Data-centre customers want to close an empty rack unit, so that hot exhaust air can't come back round to the front, and to read a temperature there too. Please design a 1U blanking panel with a built-in temperature display and a probe on a lead. It should read 0 to 60 °C within 1 °C, switchable to Fahrenheit, and be legible from 2.5 m. The probe must reach 1.5 m from the back of the panel. On/off and the unit are set by finger at the front, and both settings must survive a power cut. A 10 N press there shouldn't move the front by more than 1 mm.

It goes in a standard 19-inch rack: 482.6 mm overall, hole columns 465.1 mm apart, outer holes 31.75 mm apart, M6 screws, 450 mm clear between the posts, 43.65 mm height at most. Keep it within 120 mm behind the front face (plug and loose cords aside) and 10 mm in front, for the cabinet door. One person fits it, so no more than 1.3 kg. Once its cords are free it must come out forwards with the rack running. Our stock 12 V supply has a 5.5 x 2.1 mm plug, centre positive; stay under 1 W. The air can be 45 °C. Cords get yanked, so allow for 30 N on either, straight back or down. Wiring must be covered. All sheet metal must be bonded within 0.1 ohm, with a place for the rack's M4 bonding lug.

We'll make 3,000 a year, at a middling price. We're a sheet-metal shop with no welder to spare and no money for dies the size of the panel; mouldings we buy in. No fasteners of ours should show on the front.

**Design reasoning**

## What the rack and the cords ask

The rack fixes the outline. The free choices are how to cover the wiring, carry the display and hold the cords.

The worst load is a downward yank at the back. The panel hangs from its front, so 30 N acting 100 mm behind the face gives 3,000 N mm. A cord 80 mm off centre puts 67% of that on the nearer ear. With half the panel's own weight (11 N at about 48 mm), one ear carries about 2,280 N mm.

60 °C is 140 °F, so the display needs three digits.

## Closing the unit without a floppy front

| Choice | Alternative | Why it loses |
|---|---|---|
| Full-width folded box | Flat plate with a small can behind the middle | Lighter, but with its ends free to turn it needs 3 mm of steel to hold a 10 N press on a switch to 0.9 mm. The can then needs welded studs or screws through the front |
| Separate thick ears | Ears in one with the 0.91 mm face | Saves eight screws, but the yank stresses them to about 234 MPa, and soft sheet can yield from 140. Making the whole box 1.9 mm thick takes its sheet alone to 2.1 kg |
| Cover from below | Lid on top | Its joint would face up and catch wire clippings. The price is that the box is wired upside down |
| Display in a snap-in case | Window and board fixed behind a slot in the face | Needs studs or visible screws |
| Latching rockers | Momentary push buttons | Buttons need a memory to survive a power cut; a rocker stays where it is put |

The chassis is top, face, rear and sides from one sheet, 442 x 95.2 x 43.4 mm. The cover brings the floor, two inner sides and two lips.

Chassis and cover contain about 129 cm³ of steel: 129 x 7.85 = 1.01 kg at 0.91 mm. In 1.2 mm sheet they would weigh 1.33 kg, over the limit before anything is fitted.

## Screws in thin sheet, none on the front

Bare 0.91 mm sheet holds only 1.3 turns of M4. Tapped collars drawn inward make the thread 2.0 mm long, or 2.9 turns; the cover's M3 collars give 3.8.

Four M4 screws hold each ear, and three M3 screws hold each side of the cover. All sit in the sides with flush heads. Over the ears' legs the body is 442 + 2 x 1.9 = 445.8 mm wide, so it passes the posts.

Slots in the cover's sides, open at the top, pass the ears' collars and screws. The box therefore opens with its ears on.

The lower edges of face and rear are free. The cover's lips stand 0.4 mm behind them, 0.28 mm after coating, and back them when someone presses a rocker or pushes in the plug.

## Ears that take the yank

As the tail is pulled down, the flange's top edge bears on the post. The lower rack screw resists the 2,280 N mm over 37.6 mm, so it pulls with 61 N. Its lever to the chassis side is 11.55 mm. Half the flange, 21.7 mm wide and 1.9 mm thick, then sees 61 x 11.55 / (21.7 x 1.9² / 6) = 54 MPa.

The ear is symmetrical about its mid-height, so one piece serves both ends.

## A display that snaps in and doesn't rattle

The digits are about 14 mm high. At one two-hundredth of the reading distance, that serves 2.8 m. A red window hides the unlit bars.

The case fits a 71 x 29 mm opening. Two tabs catch behind the sheet, and their 40° slopes wedge against it to take up its thickness. Six ribs crush in the opening to take up sideways play, and a key sets which way is up. The bezel stands 6 mm proud.

The rockers sit 62 mm either side of the middle, leaving 12.5 mm between bezel and switch frame for a finger.

## Cords, heat and bonding

The supply's cord is tied to a bridge pressed out of the rear wall, so a tug doesn't reach the plug. The probe's lead is gripped by a snap-in bush. Jack and bush sit in double-D holes, which stop them turning.

At 0.8 W the box needs no vents. Even if only the face sheds heat, at 5 W/m²K it warms by 0.8 / (5 x 0.0192) = 8 K.

Powder insulates, so threads, countersinks, the backs of the ears' flanges and a land round the earth screw are masked. The screws then join cover, chassis and ears. The earth screw takes the M4 lug on a toothed washer.

## Making 3,000 a year

| Piece | Material | Process | What it asks of the shape |
|---|---|---|---|
| Chassis, cover | DC01 steel, 0.91 mm | Turret punch, press brake, masked powder coat | One bend radius, corner reliefs, room for the coat |
| Ear, 6,000 | DC01 steel, 1.9 mm | Small progressive die, tumbling, masked powder coat | Webs at least one thickness wide, round corners |
| Meter case | Flame-retardant ABS | Injection moulding, a slide at each end | Draft, cored bezel and bosses |
| Window | Red polycarbonate, 1 mm | Steel-rule die | Flat, with a ledge for adhesive film |
| Circuit board | FR4, 1.6 mm | Etched, placed, soldered | Components on the rear, digits on the front |

Bought: digit block, rockers, jack and nut, bush, cord tie, screws, washer, wire and a 10 kilohm probe on a 1.83 m lead. The board's three headers differ, and the supply's three-way plug enters neither of the others.

## Order of assembly

1. Screw on the ears; fit the toothed washer and earth screw.
2. Solder the digits to the board, program it, then calibrate it with its own probe and keep the two together.
3. Bond the window into the case and screw in the board from behind.
4. Push in the meter and both rockers from the front.
5. Fit the jack and its nut, thread the probe's lead, snap in its bush and connect the wires.
6. Test, fit the cover from below and drive its six screws.
7. Thread the cord tie under its bridge.

## Check against the brief

| Target | Verdict |
|---|---|
| Rack fit | Width met: 482.6 mm, and 445.8 mm behind the ears before coating; the slots pass M6. Height met as drawn: 43.4 + 2 x 0.06 = 43.52 mm coated. That leaves 0.13 mm for folding error, which the drawing must still limit |
| 120 mm behind, 10 mm in front | Met: 105 mm to the tie's head, 6 mm to the bezel |
| 1.3 kg | Met: about 1.12 kg |
| Block the air | Met by a closed face without vents. There is no gasket; fine corner slits and reliefs remain |
| Legible at 2.5 m | Met by the height rule; to be tested in a bright aisle |
| 0 to 60 °C within 1 °C | Not met yet, and to be tested. At 60 °C the probe's tolerances use 0.32 + 0.20 = 0.52 °C. In whole degrees, as drawn, rounding adds 0.5: 1.02 °C before the circuit's own error. Each board must be calibrated with its own probe, not alone |
| Probe reach 1.5 m | Met: about 1.7 m after 0.1 m inside the box |
| Settings survive a power cut | Met for on/off: the rocker latches and switches the supply itself. The unit rocker latches too, but the firmware that must read it and show Fahrenheit isn't in the design yet |
| 10 N press, 1 mm | To be tested; the lip backs the face's lower edge after about 0.3 mm |
| Under 1 W | Estimated 0.8 W with all bars lit; to be tested |
| Stock 12 V supply | Met: 5.5 x 2.1 mm socket, centre positive |
| 45 °C air | To be tested. By estimate the face reaches about 53 °C; the circuit runs warmer |
| 30 N on either cord | Open: the bridge must change first, then both cords are to be tested, see below |
| Bonding, 0.1 ohm | To be tested. On painted posts the bonding lead is essential |
| Out forwards, rack running | Met, once plug, tie, probe and bonding lead are freed at the back |
| Wiring covered, no front fasteners, no welding or large dies | Met |
| Middling price | Not costed; needs quotes for 3,000 a year and a target price from the buyer |

The bridge is the weak spot. Its sloping ends thin to 0.64 mm. Treated as a 16 mm beam fixed at both ends, it sees 60 / (4 x 0.64² / 6) = 220 MPa under 30 N straight back. This steel may yield there, so the bridge could take a slight set. It is far from tearing, at about 8 MPa in direct tension. Still, it must be widened from 4 to 8 mm before release, which brings the 220 down to 110 MPa, below the 140 where yield can begin.

The bush's hold in the sheet and the tie's grip on the cord aren't shown by any sum; both need a 30 N pull, back and down.

design.py (build123d, millimetres) builds the pieces and their assembly, and ends with product, the parts list, where each made piece names the folder of its shop programs. Its other words: bodies: what moves as one, the first standing still; joins: how the copies of a body hold; joints: a tree, each at 0 in the pose drawn; holds_by: the pair that keeps a setting, or hand, or load; stops: copies that meet at the end of a range; cables: drawn only; order: each copy with the way it comes from, and how far; show: about six seconds of the product at work; stands: false if it is held, hung or bolted down; mounted: what a wall, door or bench holds; in_place: wound, tied or threaded where it sits; yearly: how many are made in a year; spec: the ratings, loads, sizes and flows of such a product; tools: tool points with their payload; unit: two parts of one bought reducer or screw.

FILE: design.py
"""1U blanking panel with a digital thermometer."""
from math import cos, radians, sin, tan

from build123d import *


# Rack 19, 1U (EIA-310)
RACK_W, BOLT_W, BOLT_H = 482.6, 465.1, 31.75
SLOT_L, SLOT_W = 10, 7

# Chassis and cover
WIDTH, DEPTH, HEIGHT = 442, 95.2, 43.4
MID = HEIGHT / 2
SHEET, BEND_R = 0.91, 0.9  # 20 gauge
SEAM, RELIEF = 0.2, 2.2  # at the box corners
PLAY = 0.4  # round the cover, for both coats and the bends' scatter
COVER_W, COVER_D = WIDTH - 2 * (SHEET + PLAY), DEPTH - 2 * (SHEET + PLAY)
COVER_SIDE, FRONT_LIP, REAR_LIP = 42, 14, 15  # the sides stop under the top, with the screw holes in line
DIP_W, DIP_LIP = 77, 6  # the front lip dips under the meter
LOW, HIGH = MID - 12, MID + 12  # rows of screws
EAR_SCREW_Y = (14, 34)
EAR_SCREWS, COVER_SCREWS = [(y, z) for y in EAR_SCREW_Y for z in (LOW, HIGH)], [(64, HIGH), (87, HIGH), (87, LOW)]
M3_HEAD, M3_HEAD_H, M3_HOLE, M3_L = 5.5, 0.8, 4.2, 5  # undercut head for thin sheet
M4_HEAD, M4_HEAD_H, M4_HOLE, M4_L = 7.5, 1.4, 5.3, 6  # undercut head, which ends inside the ear
COLLAR_H = {3: 1, 4: 1.1}  # tapped collars by thread
PASS_W, PASS_L = 7, 45  # slots in the cover's sides pass the ears' collars and screws
PASSES = [(y, LOW + (PASS_L - PASS_W) / 2) for y in EAR_SCREW_Y]

# Rear wall
PORT_Z, EARTH_X, BRIDGE_X, JACK_X, BUSH_X = 26, -130, -80, -45, 45
JACK_D, JACK_FLATS, BUSH_D, BUSH_FLATS = 8, 7.2, 9.5, 8.3  # both ports have two flats against turning
PORT_PLAY = 0.2  # in their double-D holes, before the coat
PORTS = {JACK_X: (JACK_D + PORT_PLAY, JACK_FLATS + PORT_PLAY), BUSH_X: (BUSH_D + PORT_PLAY, BUSH_FLATS + PORT_PLAY)}
BRIDGE_L, BRIDGE_W, BRIDGE_H = 16, 4, 2.5  # the supply's cord is tied to it
TIE_W, TIE_T, CORD_D = 3.6, 1.1, 3.5
WASHER_T = 0.8  # the earth screw's toothed washer, pressed down

# Ears
EAR_T, EAR_R, EAR_LEG, EAR_CORNER = 1.9, 1.5, 42.5, 2
EAR_W = (RACK_W - WIDTH) / 2
SLOT_X = (BOLT_W - WIDTH) / 2
TEE_L, TEE_W = 11.5, 5.4
TEE_X = SLOT_X + (SLOT_L - TEE_W) / 2

# Meter; its z runs out of the chassis's face
METER_HOLE = (71, 29)  # usual panel-meter opening
BEZEL_W, BEZEL_H, BEZEL_T, BEZEL_SLOPE, BEVEL = 78, 36, 6, 3, 0.6
WINDOW_W, WINDOW_H, WINDOW_T, WINDOW_R = 74, 27.5, 1, 0.8
LEDGE_Z, WALL, DRAFT, ROOT_R, FIT = 4, 1.8, 1, 0.5, 0.2
BACK_Z, GROOVES, SKIRT = LEDGE_Z - WALL, WINDOW_H + 3.9, 1.5
TUBE_W, TUBE_H, TUBE_L = METER_HOLE[0] - 0.5, METER_HOLE[1] - 0.5, 20
TAB_W, TAB_T, TAB_SLOT, TAB_TIP, TAB_ROOT = 10, 1.3, 2, 0.8, 17
BARB, BARB_W, BARB_L, LAND, WEDGE = 1.2, 2, 6, 0.4, 40  # a slope wedges behind a coated sheet of 0.9 to 1.2, and a square land locks
GRIP = SHEET - 0.04  # from the bezel to that slope at the opening's edge; the coated sheet holds each tab bent 0.3 in
RIB_X, RIB_Y, RIB_R, RIB_L, RIB_INSET = 25, 10, 0.8, 10, 0.63  # crush ribs fill the bare opening, and its coat crushes them
KEY_W, KEY_H, KEY_L, KEY_NOTCH = 1.6, 1.2, 6, 2.5  # the meter goes in only the right way up
BOSS_X, BOSS_Y, BOSS_D, PILOT_D, BOARD_SCREW_L = 28.5, -2, 4.8, 1.75, 7  # off the centre line, so the board fits one way only
BOSSES = [(-BOSS_X, BOSS_Y), (BOSS_X, BOSS_Y)]
DIGITS_W, DIGITS_H, DIGITS_T = 37.6, 19, 8  # 0.56 inch block of three digits
DIGIT_PITCH, DIGIT_W, DIGIT_H, STROKE, SLANT, BAR_T = 12.7, 6.6, 12.8, 1.3, 8, 0.3
PIN_PITCH, PIN_ROWS, PIN_HOLE = 2.54, 15.24, 0.8  # two rows of six places, the sixth empty
PINS = {n: ((n - 3.5 if n < 7 else 9.5 - n) * PIN_PITCH, (-1 if n < 7 else 1) * PIN_ROWS / 2) for n in range(1, 13) if n != 6}
BOARD_W, BOARD_H, BOARD_T, BOARD_R, BOARD_HOLE = 64, 24, 1.6, 1, 2.4
DIGITS_ROOM = 0.5  # round the digit block and before it
BOARD_Z = LEDGE_Z - DIGITS_ROOM - DIGITS_T
# Place on the board, and span of the two live pins. Three-way XH, two-way XH and two-way PH: each lead has a plug of its own
HEADERS = {"power": (24, 7.5, 5), "probe": (23, -7.5, 2.5), "unit": (-23, 7.5, 2)}

# Rocker switches
ROCKER_X, ROCKER_HOLE = 62, (19.4, 13.2)  # leaves the miniature snap-in opening of 19.2 x 13 after the coat
ROCKER_R, ROCKER_W, PIVOT_Z, HEEL, TILT = 7.9, 10, 0.5, 1.5, 12
HEEL_X = (ROCKER_R**2 - HEEL**2) ** 0.5
SWITCH_W, SWITCH_H, SWITCH_RIM = 21, 15, 2
SWITCH_BODY, LUG_X, LUG_Z = (19, 12.7, 11), 3.5, -17
CATCH_Z = -SHEET - FIT  # of the bought snap-in parts

# Probe and wires
PROBE_D, PROBE_L, WIRE_D = 4, 25, 1.2
COIL_Y, COIL_L, COIL_R, COIL_STEP, COIL_BENDS = 155, 212, 30, 2.5, 6

BACK, FORTH = [0, 1, 0], [0, -1, 0]
ON_END = (Align.CENTER, Align.CENTER, Align.MIN)
HANGING = (Align.CENTER, Align.CENTER, Align.MAX)
FACE = Location((0, 0, MID), (90, 0, 0))
BOARD = FACE * Location((0, 0, BOARD_Z), (0, 180, 0))


def on_sides(screws, width):
    """Screw places on both sides, z outward."""
    return [Location((s * width / 2, y, z), (0, s * 90, 0)) for s in (1, -1) for y, z in screws]


def on_rear(x):
    """A place on the rear, z outward."""
    return Location((x, DEPTH, PORT_Z), (-90, 0, 0))


def double_d(d, flats):
    with BuildSketch() as sketch:
        Circle(d / 2)
        Rectangle(flats, d, mode=Mode.INTERSECT)
    return sketch.sketch


def tap_collars(places, d):
    """Draws tapped collars inward from a wall's outside."""
    with Locations(places):
        Cylinder((d + SHEET) / 2, SHEET + COLLAR_H[d], align=HANGING)
        Hole(d / 2, SHEET + COLLAR_H[d])


def make_chassis():
    """Top, face, rear and sides, folded from one sheet."""
    with BuildPart() as chassis:
        with Locations((0, DEPTH / 2)):
            Box(WIDTH, DEPTH, HEIGHT, align=ON_END)
        fillet(chassis.edges().group_by(Axis.Z)[-1], BEND_R + SHEET)
        offset(amount=-SHEET, openings=chassis.faces().sort_by(Axis.Z)[0])
        with Locations((0, DEPTH / 2, HEIGHT)), GridLocations(WIDTH, DEPTH, 2, 2):
            Box(2 * RELIEF, 2 * RELIEF, 2 * RELIEF, mode=Mode.SUBTRACT)
        with Locations((0, DEPTH / 2)), GridLocations(WIDTH - 2 * SHEET - SEAM, DEPTH, 2, 2):
            Box(SEAM, 2 * RELIEF, HEIGHT, align=ON_END, mode=Mode.SUBTRACT)
        with BuildSketch(Plane(FACE)):
            Rectangle(*METER_HOLE)
            with GridLocations(2 * ROCKER_X, 0, 2, 1):
                Rectangle(*ROCKER_HOLE)
            with Locations((METER_HOLE[0] / 2, RIB_Y)):
                Rectangle(KEY_NOTCH, KEY_NOTCH)
        extrude(amount=-SHEET, mode=Mode.SUBTRACT)
        tap_collars([*on_sides(EAR_SCREWS, WIDTH), on_rear(EARTH_X)], 4)
        with Locations(on_sides(COVER_SCREWS, WIDTH)):
            CounterSinkHole(M3_HOLE / 2, M3_HEAD / 2, SHEET, 90)
        for x, hole in PORTS.items():
            with BuildSketch(Plane(on_rear(x))):
                add(double_d(*hole))
            extrude(amount=-SHEET, mode=Mode.SUBTRACT)
        ramps = [(-BRIDGE_L / 2, 0), (BRIDGE_H - BRIDGE_L / 2, BRIDGE_H), (BRIDGE_L / 2 - BRIDGE_H, BRIDGE_H), (BRIDGE_L / 2, 0)]
        for lower, mode in ((0, Mode.ADD), (SHEET, Mode.SUBTRACT)):  # the tie's bridge
            with BuildSketch(Plane.XY.offset(PORT_Z)), Locations((BRIDGE_X, DEPTH - lower)):
                Polygon(*ramps[::-1], align=None)
            extrude(amount=BRIDGE_W / 2, both=True, mode=mode)
    return chassis.part


def make_cover():
    """Floor with two inner sides and two lips; it comes off with the ears in place."""
    with BuildPart() as cover:
        with Locations((0, DEPTH / 2)):
            Box(COVER_W, COVER_D, COVER_SIDE, align=ON_END)
        fillet(cover.edges().group_by(Axis.Z)[0], BEND_R + SHEET)
        offset(amount=-SHEET, openings=cover.faces().sort_by(Axis.Z)[-1])
        with Locations((0, DEPTH / 2)), GridLocations(COVER_W, COVER_D, 2, 2):
            Box(2 * RELIEF, 2 * RELIEF, COVER_SIDE, align=ON_END, mode=Mode.SUBTRACT)
        with Locations((0, SHEET + PLAY, FRONT_LIP), (0, DEPTH - SHEET - PLAY, REAR_LIP)):
            Box(COVER_W - RELIEF, 2 * RELIEF, COVER_SIDE, align=ON_END, mode=Mode.SUBTRACT)
        with Locations((0, SHEET + PLAY, DIP_LIP)):
            Box(DIP_W, 2 * RELIEF, FRONT_LIP, align=ON_END, mode=Mode.SUBTRACT)
        with BuildSketch(Plane.YZ), Locations(PASSES):
            SlotOverall(PASS_L, PASS_W, rotation=90)
        extrude(amount=COVER_W / 2, both=True, mode=Mode.SUBTRACT)
        tap_collars(on_sides(COVER_SCREWS, COVER_W), 3)
    return cover.part


def make_ear():
    """One bracket for either side; its origin is the middle of the chassis's front corner."""
    with BuildPart() as ear:
        with BuildSketch() as angle:
            Polygon((0, 0), (EAR_W, 0), (EAR_W, EAR_T), (EAR_T, EAR_T), (EAR_T, EAR_LEG), (0, EAR_LEG), align=None)
            fillet(angle.vertices().sort_by_distance((EAR_T, EAR_T))[0], EAR_R)
            fillet(angle.vertices().sort_by_distance((0, 0))[0], EAR_R + EAR_T)
        extrude(amount=MID, both=True)
        fillet(ear.edges().filter_by(Axis.Y).group_by(Axis.X)[-1] + ear.edges().filter_by(Axis.X).group_by(Axis.Y)[-1], EAR_CORNER)
        with BuildSketch(Plane.XZ):
            with Locations((SLOT_X, 0)):
                SlotOverall(SLOT_L, TEE_W)
                with GridLocations(0, BOLT_H, 1, 2):
                    SlotOverall(SLOT_L, SLOT_W)
            with Locations((TEE_X, 0)):
                SlotOverall(TEE_L, TEE_W, rotation=90)
        extrude(amount=-EAR_T, mode=Mode.SUBTRACT)
        with Locations([Plane.YZ.offset(EAR_T).location * Pos(y, z - MID) for y, z in EAR_SCREWS]):
            CounterSinkHole(M4_HOLE / 2, M4_HEAD / 2, EAR_T, 90)
    return ear.part


def tube_inside(z):
    """Where the inside of the meter's end wall lies, with its draft."""
    return TUBE_W / 2 - WALL + (BACK_Z - z) * tan(radians(DRAFT / 2))


def make_meter_case():
    """Bevelled bezel, ledge for the window, and a tube with two tabs and two bosses."""
    with BuildPart() as case:
        with BuildSketch():
            RectangleRounded(BEZEL_W, BEZEL_H, 1.5)
        extrude(amount=BEZEL_T, taper=BEZEL_SLOPE)
        with BuildSketch(Plane.XY.offset(LEDGE_Z)):
            RectangleRounded(WINDOW_W + 2 * FIT, WINDOW_H + 2 * FIT, WINDOW_R)
        extrude(amount=BEZEL_T - LEDGE_Z, taper=-DRAFT, mode=Mode.SUBTRACT)
        front = case.faces().sort_by(Axis.Z)[-1]
        chamfer(front.inner_wires()[0].edges(), BEVEL)
        fillet(case.faces().sort_by(Axis.Z)[-1].outer_wire().edges(), BEVEL)
        with BuildSketch():  # the bezel is cored from behind
            RectangleRounded(BEZEL_W - 2 * SKIRT, BEZEL_H - 2 * SKIRT, 0.8)
        extrude(amount=BACK_Z, taper=BEZEL_SLOPE, mode=Mode.SUBTRACT)
        with BuildSketch(Plane.XY.offset(BACK_Z)), GridLocations(0, GROOVES, 1, 2):
            SlotOverall(WINDOW_W + 2 * FIT, 1.2)
        extrude(amount=2, taper=DRAFT, mode=Mode.SUBTRACT)
        with BuildSketch(Plane.XY.offset(BACK_Z)):
            RectangleRounded(TUBE_W, TUBE_H, 2)
        extrude(amount=-(BACK_Z + TUBE_L), taper=DRAFT / 2)
        with BuildSketch(Plane.XY.offset(BACK_Z)):
            RectangleRounded(TUBE_W - 2 * WALL, TUBE_H - 2 * WALL, 0.6)
        extrude(amount=-(BACK_Z + TUBE_L), taper=-DRAFT / 2, mode=Mode.SUBTRACT)
        with BuildSketch(Plane.XY.offset(LEDGE_Z)):
            RectangleRounded(DIGITS_W + 2 * DIGITS_ROOM, DIGITS_H + 2 * DIGITS_ROOM, 0.5)
        extrude(amount=-WALL, taper=DRAFT, mode=Mode.SUBTRACT)
        with Locations([(*at, BOARD_Z) for at in BOSSES]):
            Cone(BOSS_D / 2, BOSS_D / 2 + 0.1, BACK_Z - BOARD_Z, align=ON_END)
            Cylinder(PILOT_D / 2, BACK_Z - BOARD_Z, align=ON_END, mode=Mode.SUBTRACT)
        back = case.faces().filter_by(Plane.XY).filter_by_position(Axis.Z, BACK_Z - 0.01, BACK_Z + 0.01).sort_by(SortBy.AREA)[-1]
        fillet(back.outer_wire().edges() + back.edges().filter_by(lambda edge: edge.is_closed), ROOT_R)
        with GridLocations(TUBE_W - WALL, 0, 2, 1):  # a sprung tab in each end wall
            Box(2 * WALL, TAB_W + 2 * TAB_SLOT, TAB_ROOT, align=HANGING, mode=Mode.SUBTRACT)
        root, tip = tube_inside(-TAB_ROOT), tube_inside(-TAB_TIP)
        with BuildSketch(Plane.XZ):
            Polygon((root, -TAB_ROOT), (TUBE_W - WALL - root, -TAB_ROOT), (tip + TAB_T, -TAB_TIP), (tip, -TAB_TIP), align=None)
            mirror(about=Plane.YZ)
        extrude(amount=TAB_W / 2, both=True)
        edge, slope = METER_HOLE[0] / 2, tan(radians(WEDGE))
        x, z = edge + BARB, -GRIP - (BARB - LAND) * slope
        with BuildSketch(Plane.XZ):  # its barb, and the rib under the bezel that the sheet is drawn against
            Polygon((tip + TAB_T, -TAB_TIP), (tip + TAB_T, -BARB_L), (x, z - 0.5), (x, z), (x - LAND, z), (edge - (GRIP - TAB_TIP) / slope, -TAB_TIP), align=None)
            with Locations((TUBE_W / 2 - WALL / 2, 0)):
                Rectangle((BEZEL_W - TUBE_W) / 2, BACK_Z, align=(Align.MIN, Align.MIN))
            mirror(about=Plane.YZ)
        extrude(amount=BARB_W / 2, both=True)
        x, y = (size / 2 - RIB_INSET for size in METER_HOLE)
        with Locations([(s * a, b, BACK_Z) for s in (-1, 1) for a, b in ((x, -RIB_Y), (RIB_X, -y), (RIB_X, y))]):
            Cone(RIB_R / 4, RIB_R, RIB_L, align=HANGING)
        with BuildSketch(Plane.XY.offset(BACK_Z)), Locations((TUBE_W / 2, RIB_Y)):
            Rectangle(2 * KEY_H, KEY_W)
        extrude(amount=-KEY_L, taper=DRAFT)
    return case.part


def make_window():
    with BuildPart() as window:
        with BuildSketch():
            RectangleRounded(WINDOW_W, WINDOW_H, WINDOW_R)
        extrude(amount=WINDOW_T)
    return window.part


def make_board():
    with BuildPart() as board:
        with BuildSketch():
            RectangleRounded(BOARD_W, BOARD_H, BOARD_R)
            with Locations(BOSSES):
                Circle(BOARD_HOLE / 2, mode=Mode.SUBTRACT)
            with Locations([(-x, y) for x, y in PINS.values()]):
                Circle(PIN_HOLE / 2, mode=Mode.SUBTRACT)
        extrude(amount=BOARD_T)
    return board.part


def segments(*digits):
    """The named bars (a to g) of the three slanted digits."""
    bars = {"a": (0, 2), "b": (1, 1), "c": (1, -1), "d": (0, -2), "e": (-1, -1), "f": (-1, 1), "g": (0, 0)}
    with BuildSketch() as sketch:
        for place, names in enumerate(digits, -1):
            for across, up in (bars[name] for name in names):
                y = up * DIGIT_H / 4
                with Locations((place * DIGIT_PITCH + across * DIGIT_W / 2 + y * tan(radians(SLANT)), y)):
                    SlotOverall(DIGIT_H / 2 - 0.4 if across else DIGIT_W - 0.8, STROKE, rotation=90 - SLANT if across else 0)
    return sketch.sketch


def make_digit_block():
    with BuildPart() as block:
        Box(DIGITS_W, DIGITS_H, DIGITS_T, align=ON_END)
        with Locations(list(PINS.values())):
            Cylinder(0.25, BOARD_T + 1, align=HANGING)
        with BuildSketch(Plane.XY.offset(DIGITS_T)):
            add(segments(*3 * ["abcdefg"]))
        extrude(amount=-BAR_T, mode=Mode.SUBTRACT)
    return block.part


def make_led_segments():
    """The light-emitting bars of the digit block, at 70 degrees Fahrenheit."""
    with BuildPart() as lit:
        with BuildSketch(Plane.XY.offset(DIGITS_T)):
            add(segments("", "abc", "abcdef"))
        extrude(amount=-BAR_T)
    return lit.part


def make_switch_housing():
    """Snap-in housing with two wings and two lugs; the pocket's floor stops the rocker both ways."""
    floor = PIVOT_Z - HEEL_X * sin(radians(TILT)) - HEEL * cos(radians(TILT))
    end = ROCKER_HOLE[0] / 2
    with BuildPart() as housing:
        with BuildSketch():
            RectangleRounded(SWITCH_W, SWITCH_H, 0.8)
        extrude(amount=SWITCH_RIM)
        chamfer(housing.edges().group_by(Axis.Z)[-1], 0.5)
        Box(*SWITCH_BODY, align=HANGING)
        with Locations((0, 0, floor)):
            Box(2 * (ROCKER_R + FIT), ROCKER_W + 2 * FIT, 10, align=ON_END, mode=Mode.SUBTRACT)
        with Locations((0, 0, PIVOT_Z)):
            Cylinder(1.05, ROCKER_W + 2, rotation=(90, 0, 0), mode=Mode.SUBTRACT)
        with BuildSketch(Plane.XZ):  # the sprung, stepped wings are drawn as solid wedges
            Polygon((end - 0.4, -9), (end + 0.5, CATCH_Z), (end - 0.4, CATCH_Z), align=None)
            mirror(about=Plane.YZ)
        extrude(amount=3, both=True)
        with Locations((-LUG_X, 0, LUG_Z), (LUG_X, 0, LUG_Z)):
            Box(0.8, 4.8, 7, align=ON_END)
    return housing.part


def make_rocker():
    """Dished rocker about its pivot."""
    tip = (ROCKER_R * cos(radians(25)), ROCKER_R * sin(radians(25)))
    heel = (HEEL_X, -HEEL)
    with BuildPart() as rocker:
        with BuildSketch(Plane.XZ):
            with BuildLine():
                side = RadiusArc(tip, heel, ROCKER_R)
                mirror(side, Plane.YZ)
                Line(heel, (-heel[0], heel[1]))
                ThreePointArc(tip, (0, tip[1] - 0.9), (-tip[0], tip[1]))
            make_face()
        extrude(amount=ROCKER_W / 2, both=True)
        fillet(rocker.edges().filter_by(Axis.Y).group_by(Axis.Z)[-1], 0.4)
        Cylinder(1, ROCKER_W + 1.8, rotation=(90, 0, 0))
    return rocker.part


def make_jack():  # for a 5.5 x 2.1 barrel plug
    """Panel socket with two flats on its thread, and two lugs."""
    with BuildPart() as jack:
        Cylinder(5, 2, align=ON_END)
        extrude(double_d(JACK_D, JACK_FLATS), -8)
        Cylinder(3.25, 9, align=HANGING)
        with Locations((0, 0, 2)):
            Hole(2.85, 9.5)
        Cylinder(1, 8, align=HANGING)
        with Locations((-2.5, 0, -9), (2.5, 0, -9)):
            Box(0.5, 2.5, 4, align=HANGING)
    return jack.part


def make_jack_nut():
    with BuildPart() as nut:
        with BuildSketch():
            RegularPolygon(13 / 2, 6, major_radius=False)
            Circle(JACK_D / 2, mode=Mode.SUBTRACT)
        extrude(amount=4)
    return nut.part


def make_bush():  # its two halves, which close on the lead and kink it, are drawn as one
    """Snap-in strain relief for the probe's lead."""
    r = BUSH_D / 2
    with BuildPart() as bush:
        with BuildSketch(Plane.XZ):
            Polygon((0, 3), (0, -6), (r - 0.7, -6), (r + 0.6, CATCH_Z), (r, CATCH_Z), (r, 0), (r + 1.1, 0), (r + 0.6, 3), align=None)
        revolve()
        with GridLocations(BUSH_FLATS + 2, 0, 2, 1):
            Box(2, BUSH_D, 6, align=HANGING, mode=Mode.SUBTRACT)
        Box(WIRE_D, 2 * WIRE_D, 12, mode=Mode.SUBTRACT)
    return bush.part


def make_tie():  # its tail and ratchet are left off
    """Cable tie, looped under the bridge, with room for the supply's cord."""
    low, high = BRIDGE_H - SHEET, BRIDGE_H + CORD_D
    with BuildPart() as tie:
        with BuildSketch(Plane.YZ), Locations((0, (low + high) / 2)):
            RectangleRounded(BRIDGE_W + 2 * (FIT + TIE_T), high - low + 2 * TIE_T, FIT + TIE_T)
            RectangleRounded(BRIDGE_W + 2 * FIT, high - low, FIT, mode=Mode.SUBTRACT)
        extrude(amount=TIE_W / 2, both=True)
        with Locations((0, 0, high)):
            Box(TIE_W + 2, 5, 4, align=ON_END)
    return tie.part


def make_probe():
    """NTC bead potted in a closed stainless tube."""
    with BuildPart() as probe:
        Cylinder(PROBE_D / 2, PROBE_L, align=ON_END)
        fillet(probe.edges().sort_by(Axis.Z)[-1], 1.5)
    return probe.part


def make_flat_screw(d, length, head, head_h):
    """Countersunk screw, 90 degrees, with an undercut head."""
    with BuildPart() as screw:
        Cone(head / 2 - head_h, head / 2, head_h, align=HANGING)
        Cylinder(d / 2, length, align=HANGING)
        with BuildSketch():
            Rectangle(0.9 * d, d / 4)
            Rectangle(d / 4, 0.9 * d)
        extrude(amount=-d / 3, taper=12, mode=Mode.SUBTRACT)
    return screw.part


def make_earth_screw():
    with BuildPart() as screw:
        Cylinder(4, 3.1, align=ON_END)
        fillet(screw.edges().sort_by(Axis.Z)[-1], 1.6)
        Cylinder(2, M4_L, align=HANGING)
        with Locations((0, 0, 3.1)):
            Box(3.6, 1, 3, mode=Mode.SUBTRACT)
            Box(1, 3.6, 3, mode=Mode.SUBTRACT)
    return screw.part


def make_toothed_washer():  # its twisted teeth are drawn flat
    with BuildPart() as washer:
        with BuildSketch():
            Circle(4)
            Circle(2.15, mode=Mode.SUBTRACT)
            with PolarLocations(4, 8):
                Rectangle(2, 1.2, mode=Mode.SUBTRACT)
        extrude(amount=WASHER_T)
    return washer.part

def make_board_screw():
    with BuildPart() as screw:
        Cylinder(2, 1.5, align=ON_END)
        fillet(screw.edges().sort_by(Axis.Z)[-1], 0.7)
        Cylinder(1.1, BOARD_SCREW_L, align=HANGING)
        with Locations((0, 0, 1.5)):
            Box(2, 0.5, 2, mode=Mode.SUBTRACT)
            Box(0.5, 2, 2, mode=Mode.SUBTRACT)
    return screw.part


SWITCHES = [FACE * Pos(x, 0) for x in (-ROCKER_X, ROCKER_X)]
JACK, BUSH, EARTH = on_rear(JACK_X), on_rear(BUSH_X), on_rear(EARTH_X)
PROBE_AT = (BUSH_X, COIL_Y - COIL_R + COIL_BENDS * COIL_STEP, PROBE_D / 2)

if __name__ == "__main__":
    ear, housing, rocker = make_ear(), make_switch_housing(), make_rocker()
    ear_screw, cover_screw = make_flat_screw(4, M4_L, M4_HEAD, M4_HEAD_H), make_flat_screw(3, M3_L, M3_HEAD, M3_HEAD_H)
    board_screw = make_board_screw()
    assembly = Compound(children=[
        Location() * make_chassis(),  # Chassis-1
        Location() * make_cover(),  # Cover-1
        Location((WIDTH / 2, 0, MID)) * ear,  # Ear-1
        Location((-WIDTH / 2, 0, MID), (0, 180, 0)) * ear,  # Ear-2
        *[place * ear_screw for place in on_sides(EAR_SCREWS, WIDTH + 2 * EAR_T)],  # Ear screw
        *[place * cover_screw for place in on_sides(COVER_SCREWS, WIDTH)],  # Cover screw
        FACE * make_meter_case(),  # Meter case-1
        FACE * Pos(0, 0, LEDGE_Z) * make_window(),  # Window-1
        BOARD * make_board(),  # Circuit board-1
        FACE * Pos(0, 0, BOARD_Z) * make_digit_block(),  # Digit block-1
        FACE * Pos(0, 0, BOARD_Z) * make_led_segments(),  # LED segments-1
        *[BOARD * Pos(*at, BOARD_T) * board_screw for at in BOSSES],  # Board screw
        *[place * housing for place in SWITCHES],  # Switch housing
        *[place * Location((0, 0, PIVOT_Z), (0, -TILT, 0)) * rocker for place in SWITCHES],  # Rocker
        JACK * make_jack(),  # DC jack-1
        JACK * Pos(0, 0, -SHEET) * Rot(180, 0, 0) * make_jack_nut(),  # Jack nut-1
        on_rear(BRIDGE_X) * make_tie(),  # Cord tie-1
        EARTH * make_toothed_washer(),  # Toothed washer-1
        EARTH * Pos(0, 0, WASHER_T) * make_earth_screw(),  # Earth screw-1
        BUSH * make_bush(),  # Strain relief-1
        Location(PROBE_AT, (0, 90, 0)) * make_probe(),  # Probe-1
    ])


def header_pin(name, pin):
    x, y, span = HEADERS[name]
    return list((BOARD * Pos(x + (pin - 1.5) * span, y, BOARD_T)).position)


def switch_lug(n, side):
    return list((SWITCHES[n] * Pos(side * LUG_X, 0, LUG_Z)).position)


def jack_lug(side):
    return list((JACK * Pos(side * 2.5, 0, -13)).position)


def wire(colour, *stations):
    return {"d": WIRE_D, "finish": f"{colour} plastic", "through": [["box", at, way] for at, way in stations]}


def probe_core(pin):
    """One core of the 1.83 m twin lead: from the board through the bush, coiled behind the box, to the probe."""
    lift = (pin - 1.5) * WIRE_D
    z = PROBE_D / 2 + lift
    way = [(header_pin("probe", pin), BACK), ([BUSH_X, DEPTH - 12, PORT_Z + lift], BACK), ([BUSH_X, DEPTH + 6, PORT_Z + lift], BACK), ([BUSH_X + 35, COIL_Y - COIL_R, z], [1, 0, 0])]
    for n in range(COIL_BENDS):
        s, r = (-1) ** n, COIL_R - (n + 0.5) * COIL_STEP
        x, y = s * COIL_L / 2, COIL_Y - s * COIL_STEP / 2
        way += [([x, y - s * r, z], [s, 0, 0]), ([x + s * r, y, z], [0, s, 0]), ([x, y + s * r, z], [-s, 0, 0])]
    return wire("black", *way, ([*PROBE_AT[:2], z], [1, 0, 0]))


def copies(name, first, last):
    return [f"{name}-{n}" for n in range(first, last + 1)]


SWITCH = {"bought": "snap-in rocker switch 21 x 15, SPST 6 A, over-centre spring", "material": "PA6", "finish": "black plastic"}
DISPLAY = {"bought": "seven-segment block, three red 0.56 inch digits, common cathode", "material": "PC"}
# Threads, countersinks, the earth screw's land and the ears' backs stay bare, so the screws bond cover, chassis, ears and rack
STEEL = {"material": "steel DC01", "finish": "#232326 paint"}  # black powder coat

product = {
    "name": "1U blanking panel with digital thermometer",
    "yearly": 3000,
    "pieces": {
        "Chassis": {"folder": "chassis", **STEEL},
        "Cover": {"folder": "cover", **STEEL},
        "Ear": {"folder": "ear", **STEEL},
        "Meter case": {"folder": "meter_case", "material": "ABS V0", "finish": "black plastic"},
        "Window": {"folder": "window", "material": "PC", "finish": "#70181c clear"},
        "Circuit board": {"folder": "circuit_board", "material": "FR4", "finish": "green"},  # its controller's firmware is not part of this design
        "Digit block": {**DISPLAY, "finish": "black plastic", "grams": 6},
        "LED segments": {**DISPLAY, "finish": "red led"},
        "Switch housing": {**SWITCH, "grams": 3},
        "Rocker": {**SWITCH, "grams": 1},
        # Centre positive. The plug-in supply, 120 V 60 Hz to 12 V, is packed with the panel and left out here
        "DC jack": {"bought": "DC panel jack 5.5 x 2.1, insulated, M8 x 1 with two flats", "material": "PA6", "finish": "black plastic", "grams": 2,
                    "threads": [{"male": True, "d": JACK_D, "pitch": 1, "from": [0, 0, 0], "to": [0, 0, -8]}]},
        "Jack nut": {"bought": "ISO4035 M8x1"},  # with this fine pitch it is sold as ISO 8675
        "Cord tie": {"bought": "releasable cable tie 3.6 x 100", "material": "PA6", "finish": "black plastic", "grams": 0.5},
        "Earth screw": {"bought": "ISO7045 M4x6"},  # takes the lug of the rack's bonding lead
        "Toothed washer": {"bought": "toothed lock washer DIN 6797 A 4.3", "material": "spring steel", "finish": "zinc steel", "grams": 0.1},
        "Strain relief": {"bought": "snap-in strain-relief bush for a double-D hole 9.5 x 8.3 and a flat twin lead", "material": "PA6", "finish": "black plastic", "grams": 0.5},
        "Probe": {"bought": "NTC temperature probe 10k 1 %, B25/85 3435 K 0.5 %, 4 x 25, -50 to 150 C, on a 1.83 m twin lead",
                  "material": "stainless steel 304", "finish": "stainless steel", "grams": 1.5},  # the tip alone; its lead weighs about 10 g more
        **{name: {"bought": f"undercut countersunk cross-recess screw M{d}x{length}", "material": "cold-heading steel C10C", "finish": "blackened steel",
                  "threads": [{"male": True, "d": d, "pitch": pitch, "from": [0, 0, -head_h], "to": [0, 0, -length]}]}
           for name, d, pitch, length, head_h in (("Ear screw", 4, 0.7, M4_L, M4_HEAD_H), ("Cover screw", 3, 0.5, M3_L, M3_HEAD_H))},
        "Board screw": {"bought": "blunt thread-forming pan screw for plastics 2.2x7", "material": "bolt steel 23MnB4", "finish": "zinc steel",
                        "threads": [{"male": True, "d": 2.2, "pitch": -0.98, "from": [0, 0, 0], "to": [0, 0, -BOARD_SCREW_L]}]},
    },
    "bodies": {"box": ["Chassis-1"], "power rocker": ["Rocker-1"], "unit rocker": ["Rocker-2"]},
    "joins": [
        ["Meter case-1", "Chassis-1", "snap"], ["Window-1", "Meter case-1", "glue"], ["Digit block-1", "Circuit board-1", "solder"],  # the glue is a die-cut frame of adhesive film
        ["Switch housing-1", "Chassis-1", "snap"], ["Switch housing-2", "Chassis-1", "snap"], ["Strain relief-1", "Chassis-1", "snap"],
        ["Cord tie-1", "Chassis-1", "tie"],
    ],
    "joints": [{"name": name, "type": "hinge", "on": "box", "moves": f"{name} rocker", "at": [x, -PIVOT_Z, MID], "axis": [0, 0, 1], "range": [0, 2 * TILT],
                "holds_by": [f"Rocker-{n}", f"Switch housing-{n}"]} for n, name, x in ((1, "power", -ROCKER_X), (2, "unit", ROCKER_X))],
    "stops": [{"joint": name, "at": at, "between": [f"Rocker-{n}", f"Switch housing-{n}"]} for n, name in ((1, "power"), (2, "unit")) for at in (0, 2 * TILT)],
    "cables": [  # soldered and sleeved at the lugs; at the board each pair ends in its own crimped plug, drawn as wires to the header's pads
        wire("red", (jack_lug(-1), FORTH), (switch_lug(0, -1), FORTH)),
        wire("red", (switch_lug(0, 1), BACK), ([-42, 38, MID + 4], [1, 0, 0]), (header_pin("power", 1), FORTH)),
        wire("black", (jack_lug(1), FORTH), (header_pin("power", 2), FORTH)),
        wire("yellow", (switch_lug(1, -1), BACK), ([42, 34, MID + 4], [-1, 0, 0]), (header_pin("unit", 1), FORTH)),
        wire("black", (switch_lug(1, 1), BACK), ([42, 42, MID + 4], [-1, 0, 0]), (header_pin("unit", 2), FORTH)),
        probe_core(1), probe_core(2),
    ],
    "order": [
        {"put": ["Chassis-1"]},
        {"put": ["Ear-1"], "from": [1, 0, 0], "travel": 25},
        {"put": copies("Ear screw", 1, 4), "from": [1, 0, 0], "travel": 30},
        {"put": ["Ear-2"], "from": [-1, 0, 0], "travel": 25},
        {"put": copies("Ear screw", 5, 8), "from": [-1, 0, 0], "travel": 30},
        {"put": ["Toothed washer-1"], "from": BACK, "travel": 10},
        {"put": ["Earth screw-1"], "from": BACK, "travel": 12},
        {"group": "display", "steps": [{"put": ["Circuit board-1"]}, {"put": ["Digit block-1", "LED segments-1"], "from": FORTH, "travel": 10}]},
        {"group": "meter", "steps": [
            {"put": ["Meter case-1"]},
            {"put": ["Window-1"], "from": FORTH, "travel": 10},
            {"put": ["@display"], "from": BACK, "travel": 30},
            {"put": copies("Board screw", 1, 2), "from": BACK, "travel": 25}]},
        {"put": ["@meter"], "from": FORTH, "travel": 30},
        {"put": ["Switch housing-1", "Rocker-1"], "from": FORTH, "travel": 25},
        {"put": ["Switch housing-2", "Rocker-2"], "from": FORTH, "travel": 25},
        {"put": ["DC jack-1"], "from": BACK, "travel": 20},
        {"put": ["Jack nut-1"], "from": FORTH, "travel": 20},
        {"put": ["Probe-1"], "from": [0, 0, 1], "travel": 50},  # its lead is threaded through the rear wall and all wires are connected here
        {"put": ["Strain relief-1"], "from": BACK, "travel": 15},
        {"put": ["Cover-1"], "from": [0, 0, -1], "travel": 50},
        {"put": copies("Cover screw", 1, 3), "from": [1, 0, 0], "travel": 12},
        {"put": copies("Cover screw", 4, 6), "from": [-1, 0, 0], "travel": 12},
        {"put": ["Cord tie-1"], "in_place": "threaded"},
    ],
    "show": [
        {"move": {"power": 2 * TILT}, "seconds": 0.8},
        {"move": {"power": 0}, "seconds": 0.8},
        {"light": True, "seconds": 1.8},
        {"move": {"unit": 2 * TILT}, "seconds": 1.3},
        {"move": {"unit": 0}, "seconds": 1.3},
    ],
    "stands": False,
    "mounted": ["Ear-1", "Ear-2"],
    "spec": {
        "size": [RACK_W, None, HEIGHT], "grams": 1120, "volts": 12, "watts": 0.8,
        "mates": [["Ear-1", "rack 19 1U"]],
        "loads": [{"on": "Chassis-1", "newtons": 30, "way": BACK, "at": [x, DEPTH, PORT_Z]} for x in (BRIDGE_X, BUSH_X)],  # a tug on either cord
        "swap": {"pull": FORTH, "grip": "Ear-1", "tools": True},
        "work": [{"drive": name, "by": "finger", "out": name, "travel": 2 * TILT} for name in ("power", "unit")],  # each rocker throws a contact inside its switch
    },
}
